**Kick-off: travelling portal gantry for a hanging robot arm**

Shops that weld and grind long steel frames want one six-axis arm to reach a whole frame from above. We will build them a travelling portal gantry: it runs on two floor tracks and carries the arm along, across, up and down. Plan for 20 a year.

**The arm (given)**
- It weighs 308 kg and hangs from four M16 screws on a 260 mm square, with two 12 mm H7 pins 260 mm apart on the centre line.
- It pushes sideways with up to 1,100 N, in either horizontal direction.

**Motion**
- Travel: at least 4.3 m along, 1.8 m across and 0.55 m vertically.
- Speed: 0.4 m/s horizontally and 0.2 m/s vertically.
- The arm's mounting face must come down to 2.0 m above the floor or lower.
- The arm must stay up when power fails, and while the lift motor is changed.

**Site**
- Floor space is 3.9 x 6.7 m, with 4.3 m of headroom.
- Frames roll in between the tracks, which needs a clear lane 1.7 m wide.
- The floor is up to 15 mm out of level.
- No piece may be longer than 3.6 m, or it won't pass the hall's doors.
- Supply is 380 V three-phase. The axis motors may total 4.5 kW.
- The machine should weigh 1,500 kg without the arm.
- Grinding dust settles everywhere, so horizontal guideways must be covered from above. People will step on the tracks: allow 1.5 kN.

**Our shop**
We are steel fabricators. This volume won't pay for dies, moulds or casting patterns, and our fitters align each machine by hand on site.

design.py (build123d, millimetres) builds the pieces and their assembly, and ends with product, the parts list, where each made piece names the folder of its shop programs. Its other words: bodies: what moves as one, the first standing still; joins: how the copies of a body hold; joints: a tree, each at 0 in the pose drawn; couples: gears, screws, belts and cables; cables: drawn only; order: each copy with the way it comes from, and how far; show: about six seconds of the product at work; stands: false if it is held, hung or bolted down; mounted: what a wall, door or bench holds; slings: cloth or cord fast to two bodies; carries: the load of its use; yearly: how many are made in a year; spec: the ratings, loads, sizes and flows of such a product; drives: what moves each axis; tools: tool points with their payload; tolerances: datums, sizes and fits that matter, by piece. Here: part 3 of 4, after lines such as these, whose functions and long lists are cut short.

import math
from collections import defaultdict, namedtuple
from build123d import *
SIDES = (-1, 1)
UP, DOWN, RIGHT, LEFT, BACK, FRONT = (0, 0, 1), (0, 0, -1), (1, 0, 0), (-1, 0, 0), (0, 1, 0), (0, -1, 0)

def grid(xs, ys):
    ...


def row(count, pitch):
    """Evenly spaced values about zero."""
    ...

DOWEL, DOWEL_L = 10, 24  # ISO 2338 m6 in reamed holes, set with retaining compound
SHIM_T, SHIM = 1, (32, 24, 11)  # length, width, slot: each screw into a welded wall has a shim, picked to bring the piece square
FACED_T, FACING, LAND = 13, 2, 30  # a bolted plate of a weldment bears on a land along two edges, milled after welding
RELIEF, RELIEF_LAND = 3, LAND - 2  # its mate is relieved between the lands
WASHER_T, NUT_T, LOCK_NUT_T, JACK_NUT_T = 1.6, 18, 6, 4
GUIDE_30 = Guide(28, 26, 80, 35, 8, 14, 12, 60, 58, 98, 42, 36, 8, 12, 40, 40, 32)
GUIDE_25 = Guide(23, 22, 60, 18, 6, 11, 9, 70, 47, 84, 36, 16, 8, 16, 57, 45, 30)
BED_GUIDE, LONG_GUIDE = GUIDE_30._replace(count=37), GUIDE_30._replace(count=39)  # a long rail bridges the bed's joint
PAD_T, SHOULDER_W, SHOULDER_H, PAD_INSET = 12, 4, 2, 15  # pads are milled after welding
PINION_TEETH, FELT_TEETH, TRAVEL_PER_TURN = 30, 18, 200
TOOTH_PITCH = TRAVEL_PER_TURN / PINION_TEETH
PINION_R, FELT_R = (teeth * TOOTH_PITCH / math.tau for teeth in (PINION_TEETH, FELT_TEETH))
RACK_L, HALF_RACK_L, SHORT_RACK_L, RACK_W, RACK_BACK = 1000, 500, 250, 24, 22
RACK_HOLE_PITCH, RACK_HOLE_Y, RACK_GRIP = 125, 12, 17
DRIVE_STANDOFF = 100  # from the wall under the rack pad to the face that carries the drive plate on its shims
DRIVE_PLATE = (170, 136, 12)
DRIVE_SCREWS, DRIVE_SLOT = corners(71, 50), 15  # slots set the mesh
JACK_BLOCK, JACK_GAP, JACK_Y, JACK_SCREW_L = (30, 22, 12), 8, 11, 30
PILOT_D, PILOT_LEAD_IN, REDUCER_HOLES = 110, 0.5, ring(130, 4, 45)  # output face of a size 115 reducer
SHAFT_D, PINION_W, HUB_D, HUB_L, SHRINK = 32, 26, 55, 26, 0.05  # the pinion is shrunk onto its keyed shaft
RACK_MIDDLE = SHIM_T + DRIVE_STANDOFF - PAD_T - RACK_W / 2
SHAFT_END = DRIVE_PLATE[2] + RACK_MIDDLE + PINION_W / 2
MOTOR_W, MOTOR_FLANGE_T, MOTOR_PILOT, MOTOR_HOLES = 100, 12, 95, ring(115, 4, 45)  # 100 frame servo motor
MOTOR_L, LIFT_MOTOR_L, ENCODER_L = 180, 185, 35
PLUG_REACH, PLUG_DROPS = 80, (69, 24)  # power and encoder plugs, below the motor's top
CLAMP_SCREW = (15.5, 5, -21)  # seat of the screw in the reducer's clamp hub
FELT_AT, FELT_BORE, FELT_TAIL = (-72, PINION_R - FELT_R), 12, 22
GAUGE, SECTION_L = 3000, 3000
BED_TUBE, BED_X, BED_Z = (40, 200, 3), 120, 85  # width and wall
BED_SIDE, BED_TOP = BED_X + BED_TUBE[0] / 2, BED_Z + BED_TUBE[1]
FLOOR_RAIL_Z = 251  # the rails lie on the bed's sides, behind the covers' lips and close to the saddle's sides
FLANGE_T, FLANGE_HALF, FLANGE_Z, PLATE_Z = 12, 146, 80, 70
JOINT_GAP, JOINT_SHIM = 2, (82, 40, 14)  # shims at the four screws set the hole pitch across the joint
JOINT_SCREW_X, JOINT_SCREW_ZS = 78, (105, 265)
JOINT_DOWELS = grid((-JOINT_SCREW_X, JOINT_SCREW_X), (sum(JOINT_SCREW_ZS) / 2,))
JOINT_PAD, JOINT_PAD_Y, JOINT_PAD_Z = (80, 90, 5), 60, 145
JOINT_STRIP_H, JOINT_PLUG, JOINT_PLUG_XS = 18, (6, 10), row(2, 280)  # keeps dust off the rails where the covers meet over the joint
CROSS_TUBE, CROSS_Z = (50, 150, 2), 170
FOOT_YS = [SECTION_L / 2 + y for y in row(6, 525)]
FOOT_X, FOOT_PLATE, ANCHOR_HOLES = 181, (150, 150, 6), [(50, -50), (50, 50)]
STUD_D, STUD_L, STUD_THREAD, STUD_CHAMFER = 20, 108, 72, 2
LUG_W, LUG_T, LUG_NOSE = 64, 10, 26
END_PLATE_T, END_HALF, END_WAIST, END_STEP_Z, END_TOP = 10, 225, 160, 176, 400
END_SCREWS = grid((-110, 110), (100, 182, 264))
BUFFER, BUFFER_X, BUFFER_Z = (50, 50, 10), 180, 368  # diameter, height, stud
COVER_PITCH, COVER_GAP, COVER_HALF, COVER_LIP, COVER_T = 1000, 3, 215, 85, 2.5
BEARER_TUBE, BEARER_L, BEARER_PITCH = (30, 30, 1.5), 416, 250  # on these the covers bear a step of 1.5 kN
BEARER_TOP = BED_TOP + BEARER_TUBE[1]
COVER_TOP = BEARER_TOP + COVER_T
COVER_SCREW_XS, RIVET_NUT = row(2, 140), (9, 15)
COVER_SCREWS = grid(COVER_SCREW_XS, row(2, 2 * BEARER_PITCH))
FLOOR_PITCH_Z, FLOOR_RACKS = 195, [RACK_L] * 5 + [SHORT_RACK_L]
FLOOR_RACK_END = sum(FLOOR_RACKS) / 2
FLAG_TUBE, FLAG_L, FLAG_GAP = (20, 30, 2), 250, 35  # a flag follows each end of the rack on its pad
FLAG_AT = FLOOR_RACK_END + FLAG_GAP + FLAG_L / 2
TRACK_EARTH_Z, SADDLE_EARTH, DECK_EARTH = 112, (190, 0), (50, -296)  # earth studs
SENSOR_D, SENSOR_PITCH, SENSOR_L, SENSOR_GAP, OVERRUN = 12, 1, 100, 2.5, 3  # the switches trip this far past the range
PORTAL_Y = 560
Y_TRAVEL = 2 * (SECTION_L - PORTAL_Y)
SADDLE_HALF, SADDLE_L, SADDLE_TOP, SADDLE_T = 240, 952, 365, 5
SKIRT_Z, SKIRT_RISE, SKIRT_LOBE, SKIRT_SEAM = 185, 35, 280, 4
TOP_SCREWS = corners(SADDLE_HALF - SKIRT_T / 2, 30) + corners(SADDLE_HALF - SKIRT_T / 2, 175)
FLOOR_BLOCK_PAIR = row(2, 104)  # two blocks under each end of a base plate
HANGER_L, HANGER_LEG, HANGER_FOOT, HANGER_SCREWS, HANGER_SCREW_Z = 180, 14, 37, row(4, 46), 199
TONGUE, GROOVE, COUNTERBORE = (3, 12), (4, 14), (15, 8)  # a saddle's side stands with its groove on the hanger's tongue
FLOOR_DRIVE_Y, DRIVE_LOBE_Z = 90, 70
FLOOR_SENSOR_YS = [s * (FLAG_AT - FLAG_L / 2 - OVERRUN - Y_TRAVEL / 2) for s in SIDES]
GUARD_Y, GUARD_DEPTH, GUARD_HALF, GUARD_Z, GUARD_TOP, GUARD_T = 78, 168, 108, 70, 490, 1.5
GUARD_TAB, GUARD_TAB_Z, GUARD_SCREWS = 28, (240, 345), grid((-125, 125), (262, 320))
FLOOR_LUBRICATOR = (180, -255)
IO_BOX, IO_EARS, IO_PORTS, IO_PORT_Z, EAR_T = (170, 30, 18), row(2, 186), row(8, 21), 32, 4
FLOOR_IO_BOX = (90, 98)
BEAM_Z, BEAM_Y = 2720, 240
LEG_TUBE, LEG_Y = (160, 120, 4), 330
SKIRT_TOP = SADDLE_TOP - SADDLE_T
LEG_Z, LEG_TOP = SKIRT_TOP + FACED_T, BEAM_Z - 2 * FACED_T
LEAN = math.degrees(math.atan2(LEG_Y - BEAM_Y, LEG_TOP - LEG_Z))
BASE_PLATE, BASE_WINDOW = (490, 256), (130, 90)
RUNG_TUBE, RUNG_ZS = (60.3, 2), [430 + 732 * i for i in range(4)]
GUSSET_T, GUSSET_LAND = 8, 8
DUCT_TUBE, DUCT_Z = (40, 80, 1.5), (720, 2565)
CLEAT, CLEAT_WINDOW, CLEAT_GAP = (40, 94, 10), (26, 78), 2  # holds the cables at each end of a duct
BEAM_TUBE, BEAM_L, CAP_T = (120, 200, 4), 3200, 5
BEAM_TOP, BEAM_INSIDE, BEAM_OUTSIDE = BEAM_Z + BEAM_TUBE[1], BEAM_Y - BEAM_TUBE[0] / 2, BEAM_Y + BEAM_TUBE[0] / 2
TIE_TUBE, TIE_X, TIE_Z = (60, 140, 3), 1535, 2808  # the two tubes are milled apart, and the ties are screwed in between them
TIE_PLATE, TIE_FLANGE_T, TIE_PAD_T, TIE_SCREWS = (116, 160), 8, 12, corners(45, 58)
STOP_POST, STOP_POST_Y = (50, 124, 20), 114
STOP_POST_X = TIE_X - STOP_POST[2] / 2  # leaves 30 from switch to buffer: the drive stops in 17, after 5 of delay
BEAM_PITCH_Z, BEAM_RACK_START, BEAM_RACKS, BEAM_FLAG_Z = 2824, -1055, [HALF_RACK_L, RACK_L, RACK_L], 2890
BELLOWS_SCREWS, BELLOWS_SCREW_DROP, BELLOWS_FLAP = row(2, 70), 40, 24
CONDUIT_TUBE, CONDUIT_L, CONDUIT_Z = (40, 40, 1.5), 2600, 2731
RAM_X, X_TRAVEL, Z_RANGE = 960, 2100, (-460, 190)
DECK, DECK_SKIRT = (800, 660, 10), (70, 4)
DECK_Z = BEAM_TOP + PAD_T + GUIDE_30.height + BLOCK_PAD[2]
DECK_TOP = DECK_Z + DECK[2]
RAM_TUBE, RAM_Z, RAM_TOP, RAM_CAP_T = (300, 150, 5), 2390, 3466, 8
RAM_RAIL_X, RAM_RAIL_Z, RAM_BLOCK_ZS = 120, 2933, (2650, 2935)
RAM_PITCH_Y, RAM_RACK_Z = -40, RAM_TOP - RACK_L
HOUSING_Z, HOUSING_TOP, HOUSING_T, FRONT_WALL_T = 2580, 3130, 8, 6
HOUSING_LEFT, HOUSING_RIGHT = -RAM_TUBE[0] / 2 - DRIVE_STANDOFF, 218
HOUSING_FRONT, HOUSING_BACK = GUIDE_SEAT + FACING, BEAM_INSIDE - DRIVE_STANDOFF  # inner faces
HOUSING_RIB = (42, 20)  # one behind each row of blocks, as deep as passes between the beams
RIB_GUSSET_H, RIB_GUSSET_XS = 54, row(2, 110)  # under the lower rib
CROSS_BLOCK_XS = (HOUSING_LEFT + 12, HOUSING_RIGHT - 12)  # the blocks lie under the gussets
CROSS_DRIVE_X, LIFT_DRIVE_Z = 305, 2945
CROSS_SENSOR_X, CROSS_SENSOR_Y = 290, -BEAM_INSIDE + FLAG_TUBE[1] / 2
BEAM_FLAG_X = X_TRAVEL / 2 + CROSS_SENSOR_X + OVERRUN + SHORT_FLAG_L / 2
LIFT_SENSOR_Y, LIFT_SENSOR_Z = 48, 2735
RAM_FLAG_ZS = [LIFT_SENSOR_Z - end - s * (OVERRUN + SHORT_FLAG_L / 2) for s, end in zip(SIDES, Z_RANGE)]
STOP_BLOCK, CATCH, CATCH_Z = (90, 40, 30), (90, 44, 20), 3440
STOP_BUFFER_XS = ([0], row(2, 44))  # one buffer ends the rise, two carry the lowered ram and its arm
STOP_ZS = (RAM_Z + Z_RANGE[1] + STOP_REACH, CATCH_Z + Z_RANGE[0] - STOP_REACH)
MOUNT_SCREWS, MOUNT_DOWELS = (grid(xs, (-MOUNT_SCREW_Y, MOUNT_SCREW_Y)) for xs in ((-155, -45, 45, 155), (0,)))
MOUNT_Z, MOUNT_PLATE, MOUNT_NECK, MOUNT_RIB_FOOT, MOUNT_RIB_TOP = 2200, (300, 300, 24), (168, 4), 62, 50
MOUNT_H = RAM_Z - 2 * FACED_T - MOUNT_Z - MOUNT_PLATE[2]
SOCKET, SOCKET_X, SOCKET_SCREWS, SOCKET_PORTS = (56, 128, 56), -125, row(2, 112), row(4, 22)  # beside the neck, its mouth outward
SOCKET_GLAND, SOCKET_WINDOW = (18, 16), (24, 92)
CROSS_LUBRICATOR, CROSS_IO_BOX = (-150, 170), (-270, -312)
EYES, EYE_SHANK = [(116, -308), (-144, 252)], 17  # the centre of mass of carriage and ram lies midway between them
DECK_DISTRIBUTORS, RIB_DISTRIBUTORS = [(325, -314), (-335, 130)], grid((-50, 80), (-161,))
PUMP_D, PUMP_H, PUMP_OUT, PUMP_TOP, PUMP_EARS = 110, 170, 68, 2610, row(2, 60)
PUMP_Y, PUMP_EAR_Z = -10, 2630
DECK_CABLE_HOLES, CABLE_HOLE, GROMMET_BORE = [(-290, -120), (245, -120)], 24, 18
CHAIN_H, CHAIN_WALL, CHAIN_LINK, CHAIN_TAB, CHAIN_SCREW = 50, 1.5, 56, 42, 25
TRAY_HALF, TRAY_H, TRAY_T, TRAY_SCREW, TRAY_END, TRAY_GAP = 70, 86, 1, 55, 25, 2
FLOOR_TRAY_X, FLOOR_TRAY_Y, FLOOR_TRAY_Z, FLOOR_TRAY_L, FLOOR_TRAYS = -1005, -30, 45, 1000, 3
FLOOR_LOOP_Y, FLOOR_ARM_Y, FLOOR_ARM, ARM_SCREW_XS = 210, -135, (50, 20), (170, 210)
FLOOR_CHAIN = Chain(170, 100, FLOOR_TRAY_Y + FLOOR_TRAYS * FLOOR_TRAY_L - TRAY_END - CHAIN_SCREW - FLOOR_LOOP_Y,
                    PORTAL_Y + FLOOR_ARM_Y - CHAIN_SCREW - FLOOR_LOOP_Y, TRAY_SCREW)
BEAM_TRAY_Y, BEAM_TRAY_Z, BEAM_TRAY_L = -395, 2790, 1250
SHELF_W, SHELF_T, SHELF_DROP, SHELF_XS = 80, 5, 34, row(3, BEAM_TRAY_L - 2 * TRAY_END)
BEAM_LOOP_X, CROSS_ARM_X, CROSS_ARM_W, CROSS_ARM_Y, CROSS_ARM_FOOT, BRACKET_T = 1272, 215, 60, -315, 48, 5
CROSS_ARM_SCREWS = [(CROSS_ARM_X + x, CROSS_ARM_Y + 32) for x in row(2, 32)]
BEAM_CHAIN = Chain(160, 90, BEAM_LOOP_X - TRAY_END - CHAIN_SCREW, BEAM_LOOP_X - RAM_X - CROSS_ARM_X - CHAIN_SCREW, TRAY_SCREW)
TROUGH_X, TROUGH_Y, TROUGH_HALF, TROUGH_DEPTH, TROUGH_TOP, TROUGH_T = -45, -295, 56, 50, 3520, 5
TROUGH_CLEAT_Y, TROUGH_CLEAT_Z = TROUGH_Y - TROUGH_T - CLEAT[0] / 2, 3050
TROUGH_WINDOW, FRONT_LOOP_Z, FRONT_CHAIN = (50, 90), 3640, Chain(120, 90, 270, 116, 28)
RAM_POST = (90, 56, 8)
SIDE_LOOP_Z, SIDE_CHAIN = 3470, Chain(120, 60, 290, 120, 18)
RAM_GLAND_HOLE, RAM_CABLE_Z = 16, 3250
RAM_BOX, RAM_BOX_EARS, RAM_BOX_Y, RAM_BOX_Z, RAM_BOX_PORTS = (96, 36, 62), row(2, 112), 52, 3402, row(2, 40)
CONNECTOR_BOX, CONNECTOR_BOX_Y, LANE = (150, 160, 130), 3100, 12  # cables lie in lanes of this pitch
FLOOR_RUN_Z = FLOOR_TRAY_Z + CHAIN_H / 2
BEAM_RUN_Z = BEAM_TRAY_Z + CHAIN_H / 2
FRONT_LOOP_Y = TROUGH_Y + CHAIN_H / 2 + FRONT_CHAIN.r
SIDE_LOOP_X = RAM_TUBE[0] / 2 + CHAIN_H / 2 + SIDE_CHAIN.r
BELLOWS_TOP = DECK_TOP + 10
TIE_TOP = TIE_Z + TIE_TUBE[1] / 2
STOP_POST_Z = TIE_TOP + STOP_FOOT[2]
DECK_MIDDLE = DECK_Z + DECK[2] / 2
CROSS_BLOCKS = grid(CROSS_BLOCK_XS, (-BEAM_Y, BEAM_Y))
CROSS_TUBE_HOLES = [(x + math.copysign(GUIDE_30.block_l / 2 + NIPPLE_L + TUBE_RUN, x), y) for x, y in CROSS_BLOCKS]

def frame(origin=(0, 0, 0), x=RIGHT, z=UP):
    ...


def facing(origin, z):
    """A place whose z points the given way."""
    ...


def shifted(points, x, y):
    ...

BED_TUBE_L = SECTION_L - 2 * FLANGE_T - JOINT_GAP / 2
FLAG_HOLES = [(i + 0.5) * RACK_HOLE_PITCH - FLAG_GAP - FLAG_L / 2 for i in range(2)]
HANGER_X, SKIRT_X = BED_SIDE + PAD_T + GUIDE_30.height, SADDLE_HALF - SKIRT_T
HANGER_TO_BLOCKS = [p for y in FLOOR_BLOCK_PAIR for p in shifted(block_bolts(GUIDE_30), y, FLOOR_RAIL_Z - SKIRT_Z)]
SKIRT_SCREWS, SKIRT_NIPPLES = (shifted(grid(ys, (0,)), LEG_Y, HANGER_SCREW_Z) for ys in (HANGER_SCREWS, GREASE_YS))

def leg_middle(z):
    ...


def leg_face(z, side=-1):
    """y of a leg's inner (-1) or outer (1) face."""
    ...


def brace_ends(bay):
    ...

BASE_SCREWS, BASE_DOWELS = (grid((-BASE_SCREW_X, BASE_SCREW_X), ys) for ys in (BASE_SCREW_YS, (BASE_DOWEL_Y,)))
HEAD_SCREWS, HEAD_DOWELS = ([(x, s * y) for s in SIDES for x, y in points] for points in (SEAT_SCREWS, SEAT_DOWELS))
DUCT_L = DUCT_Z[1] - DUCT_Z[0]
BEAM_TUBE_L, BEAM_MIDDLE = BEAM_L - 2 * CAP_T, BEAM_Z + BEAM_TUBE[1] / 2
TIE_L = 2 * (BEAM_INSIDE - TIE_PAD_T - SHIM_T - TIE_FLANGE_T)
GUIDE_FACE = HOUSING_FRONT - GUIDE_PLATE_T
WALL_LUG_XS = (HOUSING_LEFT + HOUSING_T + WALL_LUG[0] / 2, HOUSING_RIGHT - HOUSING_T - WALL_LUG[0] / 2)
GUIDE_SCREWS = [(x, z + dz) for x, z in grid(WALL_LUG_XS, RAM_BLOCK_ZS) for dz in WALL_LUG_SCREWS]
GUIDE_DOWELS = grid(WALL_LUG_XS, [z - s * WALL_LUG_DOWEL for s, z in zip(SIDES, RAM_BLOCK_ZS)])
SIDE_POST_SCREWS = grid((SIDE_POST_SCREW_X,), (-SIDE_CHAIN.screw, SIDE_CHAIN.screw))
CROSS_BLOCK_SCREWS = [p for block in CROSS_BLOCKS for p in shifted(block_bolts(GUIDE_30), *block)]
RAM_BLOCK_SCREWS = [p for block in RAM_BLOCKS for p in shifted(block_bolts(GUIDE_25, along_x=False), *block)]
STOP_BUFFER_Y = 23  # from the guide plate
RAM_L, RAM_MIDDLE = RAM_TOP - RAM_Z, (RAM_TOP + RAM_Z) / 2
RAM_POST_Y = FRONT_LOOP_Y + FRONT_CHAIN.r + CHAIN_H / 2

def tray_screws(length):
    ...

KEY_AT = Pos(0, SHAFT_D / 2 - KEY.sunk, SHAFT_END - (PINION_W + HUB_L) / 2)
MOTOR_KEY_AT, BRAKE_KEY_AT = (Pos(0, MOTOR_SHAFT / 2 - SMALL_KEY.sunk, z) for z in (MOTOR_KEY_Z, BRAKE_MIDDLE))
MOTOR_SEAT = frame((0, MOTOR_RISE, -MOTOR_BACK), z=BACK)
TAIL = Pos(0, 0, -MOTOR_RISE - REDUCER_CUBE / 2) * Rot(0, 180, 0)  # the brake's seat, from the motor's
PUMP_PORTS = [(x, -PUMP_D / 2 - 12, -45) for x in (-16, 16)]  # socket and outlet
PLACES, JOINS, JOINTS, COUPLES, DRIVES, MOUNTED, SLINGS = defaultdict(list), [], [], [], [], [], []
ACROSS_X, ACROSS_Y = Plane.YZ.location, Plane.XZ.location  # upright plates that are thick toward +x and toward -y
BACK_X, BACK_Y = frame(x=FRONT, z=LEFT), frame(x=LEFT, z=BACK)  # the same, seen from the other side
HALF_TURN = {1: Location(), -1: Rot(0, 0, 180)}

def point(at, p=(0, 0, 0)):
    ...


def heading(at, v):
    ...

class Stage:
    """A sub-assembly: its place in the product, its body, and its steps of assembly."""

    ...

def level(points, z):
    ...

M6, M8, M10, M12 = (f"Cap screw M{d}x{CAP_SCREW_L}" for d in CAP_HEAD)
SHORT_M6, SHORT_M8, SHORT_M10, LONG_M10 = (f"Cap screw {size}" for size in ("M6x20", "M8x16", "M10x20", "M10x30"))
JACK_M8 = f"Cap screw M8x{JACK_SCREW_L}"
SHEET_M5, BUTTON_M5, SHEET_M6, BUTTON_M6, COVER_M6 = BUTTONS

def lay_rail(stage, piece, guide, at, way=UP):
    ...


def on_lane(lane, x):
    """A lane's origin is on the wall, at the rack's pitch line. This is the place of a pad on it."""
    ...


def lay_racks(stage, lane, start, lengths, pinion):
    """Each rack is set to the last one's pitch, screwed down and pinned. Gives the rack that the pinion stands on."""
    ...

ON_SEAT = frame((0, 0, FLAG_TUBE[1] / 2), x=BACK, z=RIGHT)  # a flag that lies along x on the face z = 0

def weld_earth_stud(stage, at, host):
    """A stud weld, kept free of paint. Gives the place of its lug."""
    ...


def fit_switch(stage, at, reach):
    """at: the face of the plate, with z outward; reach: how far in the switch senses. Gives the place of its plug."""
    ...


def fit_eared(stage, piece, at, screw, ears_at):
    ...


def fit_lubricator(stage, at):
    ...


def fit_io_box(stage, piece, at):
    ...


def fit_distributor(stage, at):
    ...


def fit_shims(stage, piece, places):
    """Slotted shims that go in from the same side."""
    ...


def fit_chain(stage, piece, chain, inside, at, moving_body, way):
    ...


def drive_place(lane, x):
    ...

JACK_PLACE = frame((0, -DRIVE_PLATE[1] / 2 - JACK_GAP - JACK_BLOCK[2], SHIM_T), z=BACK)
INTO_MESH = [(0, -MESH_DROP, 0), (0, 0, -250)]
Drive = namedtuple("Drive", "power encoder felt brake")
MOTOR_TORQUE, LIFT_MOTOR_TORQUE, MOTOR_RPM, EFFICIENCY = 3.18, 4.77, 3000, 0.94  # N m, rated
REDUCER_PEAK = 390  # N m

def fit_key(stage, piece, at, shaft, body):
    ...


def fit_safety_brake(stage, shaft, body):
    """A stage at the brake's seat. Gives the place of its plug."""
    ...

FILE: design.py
def fit_drive(stage, name, axis, axis_way, rack, past, spin, plugs, path=INTO_MESH):
    """A stage at the drive's place. past: how far the drive stands from its rack's start; axis_way: the way in which the
    drive travels along its rack for a positive move; spin and plugs turn the motor about the output and about itself."""
    lift = axis == "Z"
    kind, ratio, length, torque = ("Lift ", 40, LIFT_MOTOR_L, LIFT_MOTOR_TORQUE) if lift else ("", 20, MOTOR_L, MOTOR_TORQUE)
    piece = lambda noun: (kind + noun).capitalize()
    pinion_body, rotor_body, felt_body = (f"{name} {part}" for part in ("pinion", "rotor", "felt"))
    flange = Pos(0, 0, -DRIVE_PLATE[2])
    case = flange * Rot(0, 0, spin)
    seat = case * MOTOR_SEAT
    shaft = flange * Rot(0, 0, math.degrees(past % TOOTH_PITCH / PINION_R))
    wheel = shaft * Pos(0, 0, SHAFT_END - PINION_W / 2)
    felt_at = Pos(*FELT_AT)

    unit = stage.aside(name + " drive")
    _, output, hub = unit.step([unit.copy(piece("reducer"), case), unit.copy(piece("reducer output"), shaft, pinion_body),
                                unit.copy(piece("reducer input"), seat, rotor_body)])
    unit.one("Drive plate", flange)
    unit.screw(M8, level(REDUCER_HOLES, 0))
    brake = fit_safety_brake(unit.within(seat * TAIL), hub, rotor_body) if lift else None
    fit_key(unit, "Key", shaft * KEY_AT, output, pinion_body)
    pinion = unit.one("Pinion", wheel, body=pinion_body)
    felt_turn = Rot(0, 0, math.degrees((past + FELT_AT[0]) % TOOTH_PITCH / FELT_R))
    _, felt = unit.step([unit.copy("Felt axle", felt_at), unit.copy("Felt pinion", felt_at * Pos(0, 0, RACK_MIDDLE) * felt_turn, felt_body)])
    stage.take(unit, path=path)
    for s in SIDES:
        shims = [Pos(x, y) * Rot(0, 0, 90 * s) for x, y in DRIVE_SCREWS if s * y > 0]
        stage.put("Shim", shims, path=[(0, s * (SHIM[0] + 2), 0), (0, 0, -JACK_BLOCK[1] - 8)])
    stage.put("Washer", level(DRIVE_SCREWS, -DRIVE_PLATE[2] - WASHER_T), DOWN, 30)
    stage.screw(M8, [facing((x, y, -DRIVE_PLATE[2] - WASHER_T), DOWN) for x, y in DRIVE_SCREWS])
    jack = stage.aside(name + " jack screw")
    jack.screw(JACK_M8, [facing((0, -DRIVE_PLATE[1] / 2 - JACK_SCREW_L, SHIM_T - JACK_Y), FRONT)])
    jack.one("Jack nut", facing((0, -DRIVE_PLATE[1] / 2 - JACK_GAP - JACK_BLOCK[2], SHIM_T - JACK_Y), FRONT), BACK, 40)
    stage.take(jack, FRONT, 45)

    stator_at, keyed = seat * Rot(0, 0, plugs), stage.aside(name + " motor")
    motor = keyed.step([keyed.copy(piece("motor"), stator_at), keyed.copy(piece("motor rotor"), seat, rotor_body)])
    if lift:
        fit_key(keyed, "Small key", seat * MOTOR_KEY_AT, motor[1], rotor_body)
    stage.take(keyed, heading(seat, UP), 300)
    stage.screw(M8, [seat * Pos(x, y, MOTOR_FLANGE_T) for x, y in MOTOR_HOLES])
    stage.screw(SHORT_M6, [seat * facing(CLAMP_SCREW, BACK)], 70, rotor_body)
    JOINS.extend([[pinion, output, "press"], [hub, motor[1], "clamp"]])

    along = sum(a * b for a, b in zip(heading(stage.at, RIGHT), axis_way))
    for body, at in ((pinion_body, wheel), (felt_body, felt_at * Pos(0, 0, RACK_MIDDLE)), (rotor_body, seat)):
        JOINTS.append({"name": body, "type": "hinge", "on": stage.body, "moves": body, "at": point(stage.at * at), "axis": heading(stage.at * at, UP)})
    COUPLES.append({"follows": pinion_body, "drive": axis, "ratio": along * math.degrees(1 / PINION_R), "between": [pinion, rack], "unit": True})
    COUPLES.append({"follows": felt_body, "drive": axis, "ratio": along * math.degrees(1 / FELT_R), "between": [felt, rack], "unit": True})
    COUPLES.append({"follows": rotor_body, "drive": pinion_body, "ratio": -ratio, "between": [hub, output], "unit": True})
    rated = torque * ratio * EFFICIENCY
    DRIVES.append({"joint": axis, "by": motor, "rated": round(1000 * rated / PINION_R, -1), "peak": round(1000 * min(3 * rated, REDUCER_PEAK) / PINION_R, -1),
                   "speed": MOTOR_RPM / 60 / ratio * TRAVEL_PER_TURN, "brake": True})
    power, encoder = (stage.at * stator_at * facing((PLUG_REACH, 0, length - drop), RIGHT) for drop in PLUG_DROPS)
    return Drive(power, encoder, stage.at * felt_at * facing((0, 0, -FELT_TAIL), DOWN), brake)


FLOOR_LANE = frame((BED_SIDE, 0, FLOOR_PITCH_Z), x=FRONT, z=LEFT)
TRACK_EARTHS = []


def on_bed_side(side, y, way):
    """Place of a rail's pad on one side of a bed; its x runs the given way along y."""
    return frame((side * BED_SIDE, y, FLOOR_RAIL_Z), x=(0, way, 0), z=(side, 0, 0))


def rail_length(guide):
    return guide.count * guide.pitch


def weld_bed_section(track, half):
    """One half of a bed; half is the sign of its y."""
    bed = track.aside(f"bed {'ab'[half > 0]}")
    own, middle = bed.within(HALF_TURN[half]), SECTION_L / 2
    tube_at = [Pos(s * BED_X, SECTION_L - FLANGE_T - BED_TUBE_L / 2, BED_Z + BED_TUBE[1] / 2) * BACK_Y for s in SIDES]
    tubes = [own.one("Bed tube", tube_at[0])]
    crosses = [own.weld("Cross tube", Pos(0, y, CROSS_Z) * ACROSS_X, tubes, RIGHT) for y in FOOT_YS]
    tubes.append(own.weld("Bed tube", tube_at[1], crosses, RIGHT))
    joint = own.weld("Joint flange", Pos(0, JOINT_GAP / 2 + FLANGE_T, 0) * ACROSS_Y, tubes, FRONT)
    own.weld("End flange", Pos(0, SECTION_L, 0) * ACROSS_Y, tubes, BACK)
    for s, tube in zip(SIDES, tubes):
        own.weld("Rail pad", on_bed_side(s, rail_length(BED_GUIDE) / 2, -s), [tube], (s, 0, 0))
        pad = own.weld("Joint pad", Pos(s * BED_SIDE, JOINT_PAD_Y, JOINT_PAD_Z) * (ACROSS_X if s > 0 else BACK_X), [tube], (s, 0, 0))
        if s > 0 and half > 0:
            TRACK_EARTHS.append(weld_earth_stud(own, frame((BED_SIDE + JOINT_PAD[2], JOINT_PAD_Y, TRACK_EARTH_Z), x=DOWN, z=RIGHT), pad))
        JOINS.extend([lug, tube, "weld"] for lug in own.put("Foot lug", [Pos(s * FOOT_X, y, BED_Z - LUG_T) * HALF_TURN[s] for y in FOOT_YS], DOWN))
    bed.weld("Rack pad", on_lane(FLOOR_LANE, -half * middle), [tubes[half > 0]], RIGHT)
    screwed = {middle + y + dy for y in row(SECTION_L // COVER_PITCH, COVER_PITCH) for _, dy in COVER_SCREWS}
    bearers = {y: own.weld("Cover bearer", Pos(0, y, BED_TOP + BEARER_TUBE[1] / 2) * ACROSS_X, tubes) for y in range(BEARER_PITCH, SECTION_L, BEARER_PITCH)}
    for y in sorted(screwed):
        JOINS.extend([nut, bearers[y], "crimp"] for nut in own.screw("Rivet nut", level(grid(COVER_SCREW_XS, (y,)), BEARER_TOP)))
    if half < 0:
        own.press("Joint strip", [frame((0, JOINT_GAP / 2, BEARER_TOP - JOINT_STRIP_H / 2), z=FRONT)], joint)
    track.take(bed)
    return joint


def build_track(track, near):
    """Feet, bed, rails, blocks, racks and covers. near: the sign of y at the end where the portal stands."""
    feet = [Pos(s * FOOT_X, half * y) * HALF_TURN[s] for s in SIDES for half in SIDES for y in FOOT_YS]
    plates = track.put("Foot plate", feet)
    MOUNTED.extend(plates)
    # Studs and plates are welded and painted in the shop, and come to the site as feet
    JOINS.extend([stud, plate, "weld"] for stud, plate in zip(track.put("Levelling stud", [at * Pos(0, 0, FOOT_PLATE[2]) for at in feet]), plates))
    track.screw("Levelling nut", [at * Pos(0, 0, BED_Z - LUG_T - NUT_T) for at in feet], STUD_L)
    flanges = [weld_bed_section(track, half) for half in SIDES]
    track.screw("Levelling nut", [at * Pos(0, 0, BED_Z) for at in feet])
    for s in SIDES:
        fit_shims(track, "Joint shim", [frame((s * JOINT_SCREW_X, -JOINT_GAP / 2, z), x=(s, 0, 0), z=BACK) for z in JOINT_SCREW_ZS])
    track.screw(M12, [facing((s * JOINT_SCREW_X, s * (JOINT_GAP / 2 + FLANGE_T), z), (0, s, 0)) for s in SIDES for z in JOINT_SCREW_ZS])
    track.press("Dowel", [facing((x, -DOWEL_L / 2, z), BACK) for x, z in JOINT_DOWELS], flanges[0])

    # The rails' joints lie on their pads, one before and one behind the bed's joint.
    portal_y = near * Y_TRAVEL / 2
    for s in SIDES:
        for piece, guide, y in (("Long rail", LONG_GUIDE, s * rail_length(GUIDE_30) / 2), ("Rail", GUIDE_30, -s * rail_length(LONG_GUIDE) / 2)):
            lay_rail(track, piece, guide, on_bed_side(s, y, -s) * Pos(0, 0, PAD_T), (s, 0, 0))
    for end, way in grid((-near, near), (-near, near)):
        y = portal_y + end * LEG_Y + way * FLOOR_BLOCK_PAIR[1]
        blocks = [on_bed_side(s, y, way) * Pos(0, 0, PAD_T) for s in SIDES]
        track.put("Guide block", blocks, (0, near, 0), SECTION_L + GUIDE_30.block_l - near * y, body="portal")
    rack = lay_racks(track, FLOOR_LANE, -FLOOR_RACK_END, FLOOR_RACKS, -portal_y - FLOOR_DRIVE_Y)
    for s in SIDES:
        seat = on_lane(FLOOR_LANE, s * FLAG_AT) * Pos(0, 0, PAD_T) * HALF_TURN[-s]
        track.one("Limit flag", seat * ON_SEAT, RIGHT, 60)
        track.screw(SHEET_M6, [seat * Pos(x, 0, FLAG_TUBE[2]) for x in FLAG_HOLES])

    saddle = track.within(Pos(0, portal_y, 0), "portal")
    for s, end in grid(SIDES, SIDES):
        corner = saddle.within(Pos(0, end * LEG_Y, 0) * HALF_TURN[s] * Pos(HANGER_X, 0, SKIRT_Z))
        corner.one("Hanger", Location(), RIGHT)
        corner.screw(SHORT_M8, [facing((HANGER_LEG - COUNTERBORE[1], y, z), RIGHT) for y, z in HANGER_TO_BLOCKS])
    covers = [Pos(0, y, COVER_TOP) for y in row(2 * SECTION_L // COVER_PITCH, COVER_PITCH)]
    track.put("Track cover", covers)
    track.screw(COVER_M6, [at * Pos(*p) for at in covers for p in COVER_SCREWS])
    for half in SIDES:
        end = track.within(HALF_TURN[half] * Pos(0, SECTION_L + END_PLATE_T, 0) * ACROSS_Y)
        end.one("End plate", Location(), DOWN)
        end.screw(M10, [facing((x, z, 0), DOWN) for x, z in END_SCREWS])
        end.screw("Floor buffer", level(grid((-BUFFER_X, BUFFER_X), (BUFFER_Z,)), END_PLATE_T), 100)
    return saddle, rack


Saddle = namedtuple("Saddle", "at head drive switches lubricator ports earth")


def build_saddle(saddle, name, near, rack):
    """Each side is screwed to its own hangers. The holes of the plates that join them from above take up the width."""
    drive_at = drive_place(FLOOR_LANE, -FLOOR_DRIVE_Y)
    side = saddle.aside("drive side")
    side.weld("Jack block", drive_at * JACK_PLACE, [side.one("Drive side", Pos(SADDLE_HALF, 0, 0) * BACK_X)], RIGHT)
    saddle.take(side, RIGHT)
    for piece in ("Saddle side", "Mirrored saddle side"):
        saddle.one(piece, Pos(-SADDLE_HALF, 0, 0) * ACROSS_X, LEFT)
    saddle.screw(LONG_M10, [facing((s * SADDLE_HALF, end * y, z), (s, 0, 0)) for s in SIDES for end in SIDES for y, z in SKIRT_SCREWS])
    top = saddle.aside("saddle top")
    plate = top.one("Saddle top", Pos(0, 0, SKIRT_TOP))
    earth = weld_earth_stud(top, Pos(*SADDLE_EARTH, SADDLE_TOP) * Rot(0, 0, -90), plate) if near < 0 else None
    saddle.take(top)
    saddle.screw(COVER_M6, level(TOP_SCREWS, SADDLE_TOP))
    saddle.screw("Grease nipple", [facing((s * SADDLE_HALF, end * y, z), (s, 0, 0)) for s in SIDES for end in SIDES for y, z in SKIRT_NIPPLES])

    past = FLOOR_RACK_END - near * Y_TRAVEL / 2 - FLOOR_DRIVE_Y
    drive = fit_drive(saddle.within(drive_at), name, "Y", BACK, rack, past, 0, -90)
    reach = DRIVE_STANDOFF - PAD_T - FLAG_TUBE[1] - SENSOR_GAP
    switches = [fit_switch(saddle, facing((SADDLE_HALF, y, FLOOR_PITCH_Z + RACK_HOLE_Y), RIGHT), reach) for y in FLOOR_SENSOR_YS]
    guard, guard_at = saddle.aside("guard"), Pos(SADDLE_HALF, GUARD_Y, 0)
    guard.weld("Guard lid", guard_at * Pos(0, 0, GUARD_TOP), [guard.one("Drive guard", guard_at)])
    saddle.take(guard, path=[(0, 0, 500)])
    saddle.screw(SHEET_M5, [guard_at * facing((GUARD_T, y, z), RIGHT) for y, z in GUARD_SCREWS])
    ports = fit_io_box(saddle, "Sensor box", Pos(*FLOOR_IO_BOX, SADDLE_TOP) * Rot(0, 0, 90))
    head = build_column(saddle, near)
    lubricator = fit_lubricator(saddle, Pos(*FLOOR_LUBRICATOR, LEG_Z))
    return Saddle(saddle.at, head, drive, switches, lubricator, ports, earth)


def on_leg(x, z):
    return Pos(x, leg_middle(z), z) * Rot(LEAN, 0, 0)


def build_column(saddle, near):
    column = saddle.aside("column")
    leg_at = on_leg(0, (LEG_Z + LEG_TOP) / 2)
    legs = {1: column.one("Column leg", leg_at)}
    struts = [column.weld(f"Rung {'ABCD'[i]}", Pos(0, 0, z) * BACK_Y, [legs[1]], FRONT) for i, z in enumerate(RUNG_ZS)]
    for bay in range(len(RUNG_ZS) - 1):
        low, high = brace_ends(bay)
        struts.append(column.weld(f"Brace {'ABC'[bay]}", HALF_TURN[(-1) ** bay] * frame((low + high) / 2, x=LEFT, z=high - low), [legs[1]], FRONT))
    legs[-1] = column.weld("Column leg", HALF_TURN[-1] * leg_at, struts, FRONT)
    head = column.weld("Head plate", Pos(0, 0, LEG_TOP), legs.values())
    bases = {}
    for s, leg in legs.items():
        own = column.within(HALF_TURN[s])
        base = bases[s] = own.weld("Base plate", Pos(0, LEG_Y, SKIRT_TOP), [leg], DOWN)
        for x in SIDES:
            own.weld("Striker", Pos(x * BUFFER_X, LEG_Y + BASE_PLATE[1] / 2, BUFFER_Z) * BACK_Y, [base], BACK)
            own.weld("Side gusset", Pos(0, LEG_Y, LEG_Z) * HALF_TURN[x] * Pos(LEG_TUBE[0] / 2, GUSSET_T / 2, 0) * ACROSS_Y, [leg, base], (x, 0, 0))
        own.weld("Foot gusset", Pos(-GUSSET_T / 2, leg_face(LEG_Z, 1), LEG_Z) * ACROSS_X, [leg, base], BACK)
        own.weld("Head gusset", frame((GUSSET_T / 2, leg_face(LEG_TOP, 1), LEG_TOP), x=BACK, z=LEFT), [leg, head], BACK)
    duct_at = HALF_TURN[near] * on_leg(near * (LEG_TUBE[0] + DUCT_TUBE[0]) / 2, sum(DUCT_Z) / 2) * HALF_TURN[near]
    column.weld("Column duct", duct_at, [legs[near]], RIGHT)
    for s in SIDES:
        column.weld("Cable cleat", duct_at * Pos(0, 0, s * ((DUCT_L + CLEAT[2]) / 2 + CLEAT_GAP)), [legs[near]], RIGHT)
    saddle.take(column)
    for s, base in bases.items():
        foot = saddle.within(HALF_TURN[s] * Pos(0, LEG_Y, 0))
        foot.screw(LONG_M10, level(BASE_SCREWS, LEG_Z))
        foot.press("Dowel", level(BASE_DOWELS, SKIRT_TOP - DOWEL_L / 2), base)
    return head


BEAM_LANE = frame((0, BEAM_INSIDE, BEAM_PITCH_Z), z=BACK)


def build_beam_tube(portal, side):
    """One tube with all its seats, so that the mill reaches each of them. Gives the rack under the pinion, if it has the racks."""
    beam, rack = portal.aside(f"beam {'ab'[side > 0]}"), None
    own = beam.within(HALF_TURN[side])
    tube = own.one("Beam tube", Pos(0, BEAM_Y, BEAM_MIDDLE) * BACK_X)
    for end in SIDES:
        seat = own.weld("Beam seat", Pos(end * GAUGE / 2, 0, BEAM_Z - FACED_T), [tube], DOWN)
        own.weld("Beam cap", Pos(end * BEAM_TUBE_L / 2, BEAM_Y, BEAM_Z) * HALF_TURN[end] * ACROSS_X, [tube], (end, 0, 0))
        own.weld("Beam gusset", Pos(end * GAUGE / 2 - GUSSET_T / 2, BEAM_OUTSIDE, BEAM_Z) * ACROSS_X, [tube, seat], BACK)
        own.weld("Tie pad", Pos(end * TIE_X, BEAM_INSIDE, TIE_Z) * ACROSS_Y, [tube], FRONT)
    own.weld("Beam rail pad", Pos(0, BEAM_Y, BEAM_TOP), [tube])
    if side > 0:
        beam.weld("Beam rack pad", on_lane(BEAM_LANE, BEAM_RACK_START + sum(BEAM_RACKS) / 2), [tube], FRONT, 100)
        rack = lay_racks(beam, BEAM_LANE, BEAM_RACK_START, BEAM_RACKS, RAM_X + CROSS_DRIVE_X)
    else:
        for end in SIDES:
            beam.weld("Short flag", frame((end * BEAM_FLAG_X, -BEAM_INSIDE, BEAM_FLAG_Z), z=BACK) * ON_SEAT, [tube], BACK, 60)
        conduit_at = frame((0, -BEAM_OUTSIDE - CONDUIT_TUBE[0] / 2, CONDUIT_Z), x=UP, z=RIGHT)
        conduit = beam.weld("Beam conduit", conduit_at, [tube], FRONT)
        for x in SHELF_XS:
            beam.weld("Tray shelf", Pos(x, -BEAM_OUTSIDE, BEAM_TRAY_Z - TRAY_T), [tube], FRONT)
        beam.press("Conduit bush", [conduit_at * frame((0, 0, s * CONDUIT_L / 2), z=(0, 0, s)) for s in SIDES], conduit)
    rail_at = Pos(0, side * BEAM_Y, BEAM_TOP + PAD_T)
    lay_rail(beam, "Rail", GUIDE_30, rail_at)
    rail_end = (rail_length(GUIDE_30) + BEAM_TUBE_L) / 4
    for end, x in zip(SIDES, CROSS_BLOCK_XS):
        beam.one("Guide block", rail_at * Pos(RAM_X + x, 0, 0) * HALF_TURN[end], path=[(rail_end - RAM_X - x, 0, 0), (0, 0, 200)], body="carriage")
    portal.take(beam)
    return rack


def build_tie(portal, end):
    own = portal.within(HALF_TURN[end])
    tie, middle = own.aside(f"tie {'ab'[end > 0]}"), Pos(TIE_X, 0, TIE_Z)
    tube = tie.one("Beam tie", middle * BACK_Y)
    flanges = [middle * HALF_TURN[s] * Pos(0, TIE_L / 2, 0) * BACK_Y for s in SIDES]
    for s, at in zip(SIDES, flanges):
        tie.weld("Tie flange", at, [tube], (0, s, 0))
        foot = tie.weld("Stop foot", Pos(TIE_X, s * STOP_POST_Y, TIE_TOP), [tube])
        tie.weld("Stop post", Pos(STOP_POST_X, s * STOP_POST_Y, STOP_POST_Z) * ACROSS_X, [foot])
    tie.screw("Small buffer", [facing((STOP_POST_X, s * STOP_POST_Y, DECK_MIDDLE), LEFT) for s in SIDES])
    own.take(tie)
    for flange in map(own.within, flanges):
        for s in SIDES:
            fit_shims(flange, "Shim", [Pos(x, y, TIE_FLANGE_T) * HALF_TURN[s] for x, y in TIE_SCREWS if s * x > 0])
        flange.screw(SHORT_M10, [facing((x, y, 0), DOWN) for x, y in TIE_SCREWS])


def build_beam(portal, heads):
    """The tubes are set parallel on the columns and dowelled; then the ties are shimmed to fit."""
    _, rack = (build_beam_tube(portal, side) for side in SIDES)
    for end, head in zip(SIDES, heads):
        for s in SIDES:
            screws = [facing((x + end * GAUGE / 2, y, LEG_TOP), DOWN) for x, y in HEAD_SCREWS if s * x > 0]
            portal.put(M12, screws, path=[(0, 0, -40), (s * 100, 0, 0)])
        portal.press("Dowel", level(shifted(HEAD_DOWELS, end * GAUGE / 2, 0), LEG_TOP + FACED_T - DOWEL_L / 2), head)
        build_tie(portal, end)
    return rack

RAM_LANE = frame((-RAM_TUBE[0] / 2, RAM_PITCH_Y, 0), x=UP, z=RIGHT)
MOUNT_TOP_Z = RAM_Z - 2 * FACED_T


def fit_guide_plate(ram):
    """It is screwed to the ram's four blocks on the bench, and goes into the housing with the ram."""
    guide = ram.aside("guide plate", "carriage")
    plate = guide.one("Guide plate", Pos(0, HOUSING_FRONT, DECK_Z) * ACROSS_Y)
    rib_zs = [z - HOUSING_RIB[1] / 2 for z in RAM_BLOCK_ZS]
    ribs = [guide.weld("Housing rib", Pos(0, 0, z), [plate], FRONT) for z in rib_zs]
    for x in RIB_GUSSET_XS:
        guide.weld("Rib gusset", frame((x - GUSSET_T / 2, GUIDE_FACE, rib_zs[0]), x=FRONT, z=RIGHT), [plate, ribs[0]], FRONT)
    for z in STOP_ZS:
        guide.weld("Stop block", Pos(0, HOUSING_FRONT, z), [plate], BACK)
    for s, z, xs in zip(SIDES, STOP_ZS, STOP_BUFFER_XS):
        guide.screw("Small buffer", [facing((x, HOUSING_FRONT + STOP_BUFFER_Y, z + s * STOP_BLOCK[2] / 2), (0, 0, s)) for x in xs])
    ram.take(guide, FRONT)
    ram.screw(M8, [facing((x, GUIDE_FACE, z), FRONT) for x, z in RAM_BLOCK_SCREWS], body="carriage")


def build_ram(carriage):
    ram, face = carriage.aside("ram", "ram"), -RAM_TUBE[1] / 2
    tube = ram.one("Ram tube", Pos(0, 0, RAM_MIDDLE))
    ram.weld("Ram flange", Pos(0, 0, RAM_Z - FACED_T), [tube], DOWN)
    cap = ram.weld("Ram cap", Pos(0, 0, RAM_TOP), [tube])
    ram.weld("Ram post", Pos(TROUGH_X, RAM_POST_Y + RAM_POST[2], RAM_TOP + RAM_CAP_T) * ACROSS_Y, [cap])
    ram.weld("Ram catch", Pos(0, face - CATCH[1] / 2, CATCH_Z), [tube], FRONT)
    ram.weld("Ram rack pad", on_lane(RAM_LANE, RAM_RACK_Z + RACK_L / 2), [tube], LEFT)
    pads = [frame((s * RAM_RAIL_X, face, RAM_RAIL_Z), x=(0, 0, -s), z=FRONT) for s in SIDES]
    for at in pads:
        ram.weld("Ram rail pad", at, [tube], FRONT)
    for s, z in zip(SIDES, RAM_FLAG_ZS):
        ram.weld("Short flag", frame((s * RAM_TUBE[0] / 2, LIFT_SENSOR_Y, z), x=UP, z=(s, 0, 0)) * ON_SEAT, [tube], (s, 0, 0))
    for at in pads:
        lay_rail(ram, "Ram rail", GUIDE_25, at * Pos(0, 0, PAD_T), FRONT)
    for z, way in zip(RAM_BLOCK_ZS, (UP, DOWN)):
        ram.put("Ram guide block", [frame((s * RAM_RAIL_X, face - PAD_T, z), x=way, z=FRONT) for s in SIDES], UP, RAM_L, body="carriage")
    rack = lay_racks(ram, RAM_LANE, RAM_RACK_Z, [RACK_L], LIFT_DRIVE_Z)
    ram.press("Grommet", [facing((RAM_TUBE[0] / 2, 0, RAM_CABLE_Z), RIGHT)], tube)
    fit_eared(ram, "Ram terminal box", frame((-RAM_TUBE[0] / 2, RAM_BOX_Y, RAM_BOX_Z), x=UP, z=LEFT), BUTTON_M5, grid(RAM_BOX_EARS, (0,)))

    mount, neck_z = ram.aside("mount"), MOUNT_Z + MOUNT_PLATE[2]
    plate = mount.one("Robot mount", Pos(0, 0, MOUNT_Z))
    neck = mount.weld("Mount neck", Pos(0, 0, neck_z + MOUNT_H / 2), [plate])
    top = mount.weld("Mount top", Pos(0, 0, MOUNT_TOP_Z), [neck])
    for at in (Rot(0, 0, turn) for turn in range(45, 360, 90)):
        mount.weld("Mount rib", at * Pos(MOUNT_NECK[0] / 2, GUSSET_T / 2, neck_z) * ACROSS_Y, [plate, neck, top], heading(at, RIGHT))
    mount.one("Arm socket", Pos(SOCKET_X, 0, MOUNT_TOP_Z), path=[(0, 0, -2 * SOCKET_GLAND[1]), (-200, 0, 0)])
    mount.screw(SHORT_M6, level(grid((SOCKET_X,), SOCKET_SCREWS), MOUNT_TOP_Z + FACED_T - RELIEF))
    ram.take(mount, DOWN)
    for s in SIDES:
        ram.screw(M12, [Pos(x, y, RAM_Z) for x, y in MOUNT_SCREWS if s * y > 0])
    ram.press("Dowel", [facing((x, y, RAM_Z - FACED_T + DOWEL_L / 2), DOWN) for x, y in MOUNT_DOWELS], top)
    fit_guide_plate(ram)
    carriage.take(ram, DOWN, RAM_L + 200)
    return rack, plate


Carriage = namedtuple("Carriage", "at cross lift switches ports lubricator pump distributors mount earth")


def build_carriage(portal, beam_rack):
    on_beam = portal.within(Pos(RAM_X, 0, 0), "carriage")
    carriage, base = on_beam.aside("carriage"), Pos(0, 0, DECK_Z)
    cross_at, lift_at = drive_place(BEAM_LANE, CROSS_DRIVE_X), drive_place(RAM_LANE, LIFT_DRIVE_Z)
    back = carriage.one("Back wall", base * Pos(0, HOUSING_BACK, 0) * BACK_Y)
    left = carriage.weld("Left wall", base * Pos(HOUSING_LEFT, 0, 0) * ACROSS_X, [back], FRONT)
    right = carriage.weld("Right wall", base * Pos(HOUSING_RIGHT - HOUSING_T, 0, 0) * ACROSS_X, [back], FRONT)
    lugs = {s: [frame((x, HOUSING_FRONT, z), x=(s, 0, 0), z=BACK) for x in WALL_LUG_XS] for s, z in zip(SIDES, RAM_BLOCK_ZS)}
    for pair in lugs.values():
        for at, wall in zip(pair, (left, right)):
            carriage.weld("Wall lug", at * Pos(0, 0, SHIM_T), [wall], FRONT)
    carriage.weld("Jack block", cross_at * JACK_PLACE, [back], FRONT)
    carriage.weld("Jack block", lift_at * JACK_PLACE, [left], LEFT)
    deck = carriage.weld("Carriage deck", base, [left, right, back])
    front = carriage.weld("Front wall", Pos((HOUSING_LEFT + HOUSING_RIGHT) / 2, GUIDE_FACE, (DECK_TOP + HOUSING_TOP) / 2) * ACROSS_Y, [deck, left, right])
    for s in SIDES:
        carriage.weld("Deck skirt", HALF_TURN[s] * Pos(0, DECK[1] / 2, DECK_Z - DECK_SKIRT[0] / 2) * ACROSS_Y, [deck], DOWN)
        for y in (-STOP_POST_Y, STOP_POST_Y):
            carriage.weld("Striker", HALF_TURN[s] * Pos(DECK[0] / 2, y, DECK_MIDDLE) * ACROSS_X, [deck], (s, 0, 0))
    for x in CROSS_BLOCK_XS:
        carriage.weld("Housing gusset", Pos(x + GUSSET_T / 2, GUIDE_FACE - FRONT_WALL_T, DECK_TOP) * BACK_X, [deck, front])
        carriage.weld("Rear gusset", Pos(x - GUSSET_T / 2, HOUSING_BACK + HOUSING_T, DECK_TOP) * ACROSS_X, [deck, back])
    for x, y in CROSS_BLOCKS:
        carriage.weld("Datum pad" if y < 0 else "Block pad", frame((x, y, DECK_Z), z=DOWN), [deck], DOWN)
    trough = carriage.weld("Chain trough", Pos(TROUGH_X, TROUGH_Y, DECK_TOP), [deck])
    carriage.weld("Cable cleat", frame((TROUGH_X, TROUGH_CLEAT_Y, TROUGH_CLEAT_Z), x=FRONT, z=LEFT), [trough], FRONT)
    earth = weld_earth_stud(carriage, Pos(*DECK_EARTH, DECK_TOP) * Rot(0, 0, -90), deck)
    carriage.press("Grommet", level(DECK_CABLE_HOLES, DECK_TOP), deck)
    carriage.press("Tube grommet", level(CROSS_TUBE_HOLES, DECK_TOP), deck)

    ram_rack, mount = build_ram(carriage)
    # The shims set the ram plumb before the guide plate is dowelled.
    for s, pair in lugs.items():
        carriage.put("Ram shim", pair, (0, 0, s), 300)
    for s in SIDES:
        carriage.screw(LONG_M10, [facing((x, GUIDE_FACE, z), FRONT) for x, z in GUIDE_SCREWS if s * x > 0], 50)
    carriage.press("Dowel", [facing((x, GUIDE_FACE + DOWEL_L, z), FRONT) for x, z in GUIDE_DOWELS], "Guide plate-1")
    # Two spring-applied brakes hold the ram, each alone with 2.5 times the load, through keyed shafts: one in the motor and one on the
    # reducer, which holds it while the motor is changed. The ram is lowered onto the upper stop before the reducer comes off.
    lift = fit_drive(carriage.within(lift_at), "lift", "Z", DOWN, ram_rack, LIFT_DRIVE_Z - RAM_RACK_Z, -90, 180)
    cross = fit_drive(carriage.within(cross_at), "cross", "X", RIGHT, beam_rack, RAM_X + CROSS_DRIVE_X - BEAM_RACK_START, 180, 90, [(0, 0, -130), (0, 600, 0)])

    sensing = RAM_TUBE[0] / 2 + FLAG_TUBE[1] + SENSOR_GAP
    switches = [fit_switch(carriage, Pos(s * CROSS_SENSOR_X, CROSS_SENSOR_Y, DECK_TOP), DECK_TOP - BEAM_FLAG_Z - FLAG_TUBE[0] / 2 - SENSOR_GAP) for s in SIDES]
    switches += [fit_switch(carriage, facing((x, LIFT_SENSOR_Y, LIFT_SENSOR_Z), (s, 0, 0)), s * x - sensing) for s, x in zip(SIDES, (HOUSING_LEFT, HOUSING_RIGHT))]
    pump_at = Pos(HOUSING_LEFT - PUMP_OUT, PUMP_Y, PUMP_TOP)
    carriage.one("Grease pump", pump_at, LEFT)
    carriage.screw(BUTTON_M6, [facing((HOUSING_LEFT - EAR_T, PUMP_Y + y, PUMP_EAR_Z), LEFT) for y in PUMP_EARS])
    distributors = [fit_distributor(carriage, at) for at in level(RIB_DISTRIBUTORS, RAM_BLOCK_ZS[0] + HOUSING_RIB[1] / 2)]
    carriage.screw("Lifting eye", level(EYES, DECK_TOP))
    on_beam.take(carriage, path=[(0, 0, 400), (0, -(PAD_T + RACK_W) / 2, 0), (0, 0, 600)])  # the mount passes midway between rack and front beam

    on_beam.screw(M8, level(CROSS_BLOCK_SCREWS, DECK_TOP))
    distributors += [fit_distributor(on_beam, at) for at in level(DECK_DISTRIBUTORS, DECK_TOP)]
    ports = fit_io_box(on_beam, "Carriage sensor box", Pos(*CROSS_IO_BOX, DECK_TOP))
    lubricator = fit_lubricator(on_beam, Pos(*CROSS_LUBRICATOR, DECK_TOP) * Rot(0, 0, -90))
    on_beam.one("Beam chain arm", Pos(CROSS_ARM_X, 0, DECK_TOP))
    on_beam.one("Side chain post", Pos(0, 0, DECK_TOP))
    on_beam.screw(BUTTON_M6, level(CROSS_ARM_SCREWS + SIDE_POST_SCREWS, DECK_TOP + BRACKET_T))
    pump = [on_beam.at * pump_at * facing(p, FRONT) for p in PUMP_PORTS]
    return on_beam, Carriage(on_beam.at, cross, lift, switches, ports, lubricator, pump, distributors, mount, earth)


BELLOWS_LS = [BEAM_TUBE_L / 2 - DECK[0] / 2 - s * RAM_X for s in SIDES]


def fit_bellows(portal):
    for end, piece, length in zip(SIDES, ("Left bellows", "Right bellows"), BELLOWS_LS):
        for s in SIDES:
            at = Pos(end * BEAM_TUBE_L / 2, s * BEAM_Y, BELLOWS_TOP) * HALF_TURN[-end]
            SLINGS.append([portal.one(piece, at), "portal", "carriage"])
            portal.screw(BUTTON_M5, [at * facing((-CAP_T, y, -BELLOWS_SCREW_DROP), LEFT) for y in BELLOWS_SCREWS])
            portal.screw(BUTTON_M5, [at * Pos(length + BELLOWS_FLAP / 2, y, DECK_TOP + 1 - BELLOWS_TOP) for y in BELLOWS_SCREWS], body="carriage")


def lay_trays(stage, piece, length, places, anchored):
    """The chain's own screws take the place of the pair at the anchored point."""
    stage.put(piece, places, path=[(0, 0, 5), (0, -300, 0)])
    screws = [at * Pos(*p) for at in places for p in tray_screws(length)]
    stage.screw(SHEET_M5, [at for at in screws if (at.position - Vector(anchored)).length > TRAY_SCREW + 1])


site = Stage("gantry", "frame")
saddles = []
for near, name in zip(SIDES, ("left", "right")):
    track = Stage(name, "frame", Pos(near * GAUGE / 2, SECTION_L, 0) * HALF_TURN[-near], site.steps)
    stage, rack = build_track(track, near)
    saddles.append(build_saddle(stage, name, near, rack))
portal = site.within(Pos(0, PORTAL_Y, 0), "portal")
on_beam, cross_carriage = build_carriage(portal, build_beam(portal, [saddle.head for saddle in saddles]))
fit_bellows(portal)

tray_places = [Pos(FLOOR_TRAY_X, FLOOR_TRAY_Y + (i + 0.5) * FLOOR_TRAY_L, FLOOR_TRAY_Z) for i in range(FLOOR_TRAYS)]
MOUNTED += site.put("Tray stand", [at * Pos(0, s * (FLOOR_TRAY_L / 2 - TRAY_END), -FLOOR_TRAY_Z) for at in tray_places for s in SIDES], UP, 60)
lay_trays(site, "Floor tray", FLOOR_TRAY_L, tray_places, (FLOOR_TRAY_X, FLOOR_LOOP_Y + FLOOR_CHAIN.fixed + CHAIN_SCREW, FLOOR_TRAY_Z))
MOUNTED.append(site.one("Connector box", Pos(FLOOR_TRAY_X, CONNECTOR_BOX_Y, 0)))
arm = portal.within(Pos(-GAUGE / 2, FLOOR_ARM_Y, SADDLE_TOP))
arm.one("Floor chain arm", Location())
arm.screw(M6, level(grid(ARM_SCREW_XS, (0,)), FLOOR_ARM[1]))
lay_trays(portal, "Beam tray", BEAM_TRAY_L, [Pos(x, BEAM_TRAY_Y, BEAM_TRAY_Z) * Rot(0, 0, 90) for x in row(2, BEAM_TRAY_L)], (TRAY_END, BEAM_TRAY_Y, BEAM_TRAY_Z))
floor_chain = fit_chain(site, "Floor chain", FLOOR_CHAIN, True, Pos(FLOOR_TRAY_X, FLOOR_LOOP_Y, FLOOR_RUN_Z + FLOOR_CHAIN.r) * ACROSS_X, "portal", UP)
beam_chain = fit_chain(portal, "Beam chain", BEAM_CHAIN, True, Pos(BEAM_LOOP_X, BEAM_TRAY_Y, BEAM_RUN_Z + BEAM_CHAIN.r) * BACK_Y, "carriage", UP)
front_chain = fit_chain(on_beam, "Front chain", FRONT_CHAIN, False, frame((TROUGH_X, FRONT_LOOP_Y, FRONT_LOOP_Z), x=DOWN, z=RIGHT), "ram", UP)
side_chain = fit_chain(on_beam, "Side chain", SIDE_CHAIN, False, frame((SIDE_LOOP_X, 0, SIDE_LOOP_Z), x=DOWN, z=BACK), "ram", UP)


# ================================================================ cables and grease tubes
# Ties and clips along the free runs, and the edge trim of the windows, are left out
CABLES = []
POWER, ENCODER, ARM_POWER, ARM_SIGNAL, FIELDBUS, EARTH_WIRE, SENSOR_LEAD, GREASE_TUBE = 10, 7, 11, 9, 7, 5, 4.5, 4  # diameters
BUNDLE_R, FLAT_R = 66, 45  # bends of the bundle, on edge and flat
LANE_SHIFT = 4  # of lane 0 from the middle of the column's duct
FLOOR_SHIFT = LANE_SHIFT + LANE / 2
Knot = namedtuple("Knot", "body at radius")


def knots(body, points, origin=Location(), radius=0):
    return [Knot(body, (origin * Pos(*p)).position, radius) for p in points]


def plug(body, at, lead):
    """From a plug, straight out."""
    return knots(body, [(0, 0, 0), (0, 0, lead)], at)


def bundle(middle, across, lane, layer):
    """One cable's way in a flat bundle, which turns without twisting."""
    way = (middle[1].at - middle[0].at).normalized()
    offset = Vector(across) * (lane * LANE + LANE_SHIFT) + Vector(across).cross(way) * layer * LANE / 2
    out = [middle[0]._replace(at=middle[0].at + offset)]
    for knot, after in zip(middle[1:], middle[2:]):
        onward = (after.at - knot.at).normalized()
        mitre = (way + onward).normalized()
        inward = onward - way * onward.dot(way)
        inside = offset.dot(inward.normalized()) if inward.length > 1e-6 else 0
        out.append(Knot(knot.body, knot.at + offset - way * (offset.dot(mitre) / way.dot(mitre)), max(knot.radius - inside, 0)))
        offset, way = offset - mitre * 2 * offset.dot(mitre), onward
    return out + [middle[-1]._replace(at=middle[-1].at + offset)]


def cable(d, *legs):
    """Straight runs, and bends of three diameters or more between them."""
    line = [knot for leg in legs for knot in leg]
    ways = [(b.at - a.at).normalized() for a, b in zip(line, line[1:])]
    through = [(line[0].body, line[0].at, ways[0])]
    for knot, before, after in zip(line[1:], ways, ways[1:]):
        reach = max(knot.radius, 3.2 * d) * math.tan(math.radians(before.get_angle(after)) / 2)
        through += [(knot.body, knot.at - before * reach, before), (knot.body, knot.at + after * reach, after)]
    through.append((line[-1].body, line[-1].at, ways[-1]))
    through = [b for a, b in zip([None, *through], through) if a is None or (b[1] - a[1]).length > 0.5]
    CABLES.append({"d": d, "finish": "black rubber", "through": [[body, [round(v, 1) for v in at], [round(v, 4) for v in way]] for body, at, way in through]})


def through_chain(at, chain, fixed_body, moving_body, shift=0):
    r = chain.r
    return (knots(fixed_body, [(chain.fixed, -r, shift)], at) + knots(moving_body, [(-r, -r, shift), (-r, r, shift)], at, r)
            + knots(moving_body, [(chain.moving, r, shift)], at))


def in_duct(side, z):
    return side * (GAUGE - LEG_TUBE[0] - DUCT_TUBE[0]) / 2, PORTAL_Y - leg_middle(z), z


def on_portal(*points, radius=0):
    return knots("portal", points, radius=radius)


def on_carriage(*points):
    return knots("carriage", points, cross_carriage.at)


def in_ram(*points):
    return knots("ram", points, cross_carriage.at)


def to_port(body, at, lead):
    return plug(body, at, lead)[::-1]


DUCT_X, CROSSING_Y, CROSSING_Z = in_duct(1, 0)[0], PORTAL_Y - 90, FLOOR_RUN_Z + 2 * FLOOR_CHAIN.r
DUCT_ENTRY_Z, DUCT_EXIT_Z, TRAY_Y = DUCT_Z[0] - 55, DUCT_Z[1] + 75, PORTAL_Y + BEAM_TRAY_Y
FLOOR_RUN = knots("frame", [(FLOOR_TRAY_X - FLOOR_SHIFT, CONNECTOR_BOX_Y, FLOOR_RUN_Z)]) + through_chain(floor_chain, FLOOR_CHAIN, "frame", "portal", -FLOOR_SHIFT)
ONTO_SADDLE = FLOOR_RUN + on_portal((FLOOR_TRAY_X - FLOOR_SHIFT, CROSSING_Y, CROSSING_Z), radius=BUNDLE_R)
UP_COLUMN = (ONTO_SADDLE + on_portal((-DUCT_X, CROSSING_Y, CROSSING_Z), radius=FLAT_R)
             + on_portal((-DUCT_X, CROSSING_Y, CROSSING_Z + 2 * FLAT_R), in_duct(-1, DUCT_ENTRY_Z), radius=BUNDLE_R))
ALONG_BEAM = (UP_COLUMN + on_portal(in_duct(-1, DUCT_EXIT_Z), (-DUCT_X, TRAY_Y, DUCT_EXIT_Z), radius=BUNDLE_R)
              + on_portal((-DUCT_X, TRAY_Y, BEAM_RUN_Z), radius=FLAT_R) + through_chain(beam_chain, BEAM_CHAIN, "portal", "carriage"))
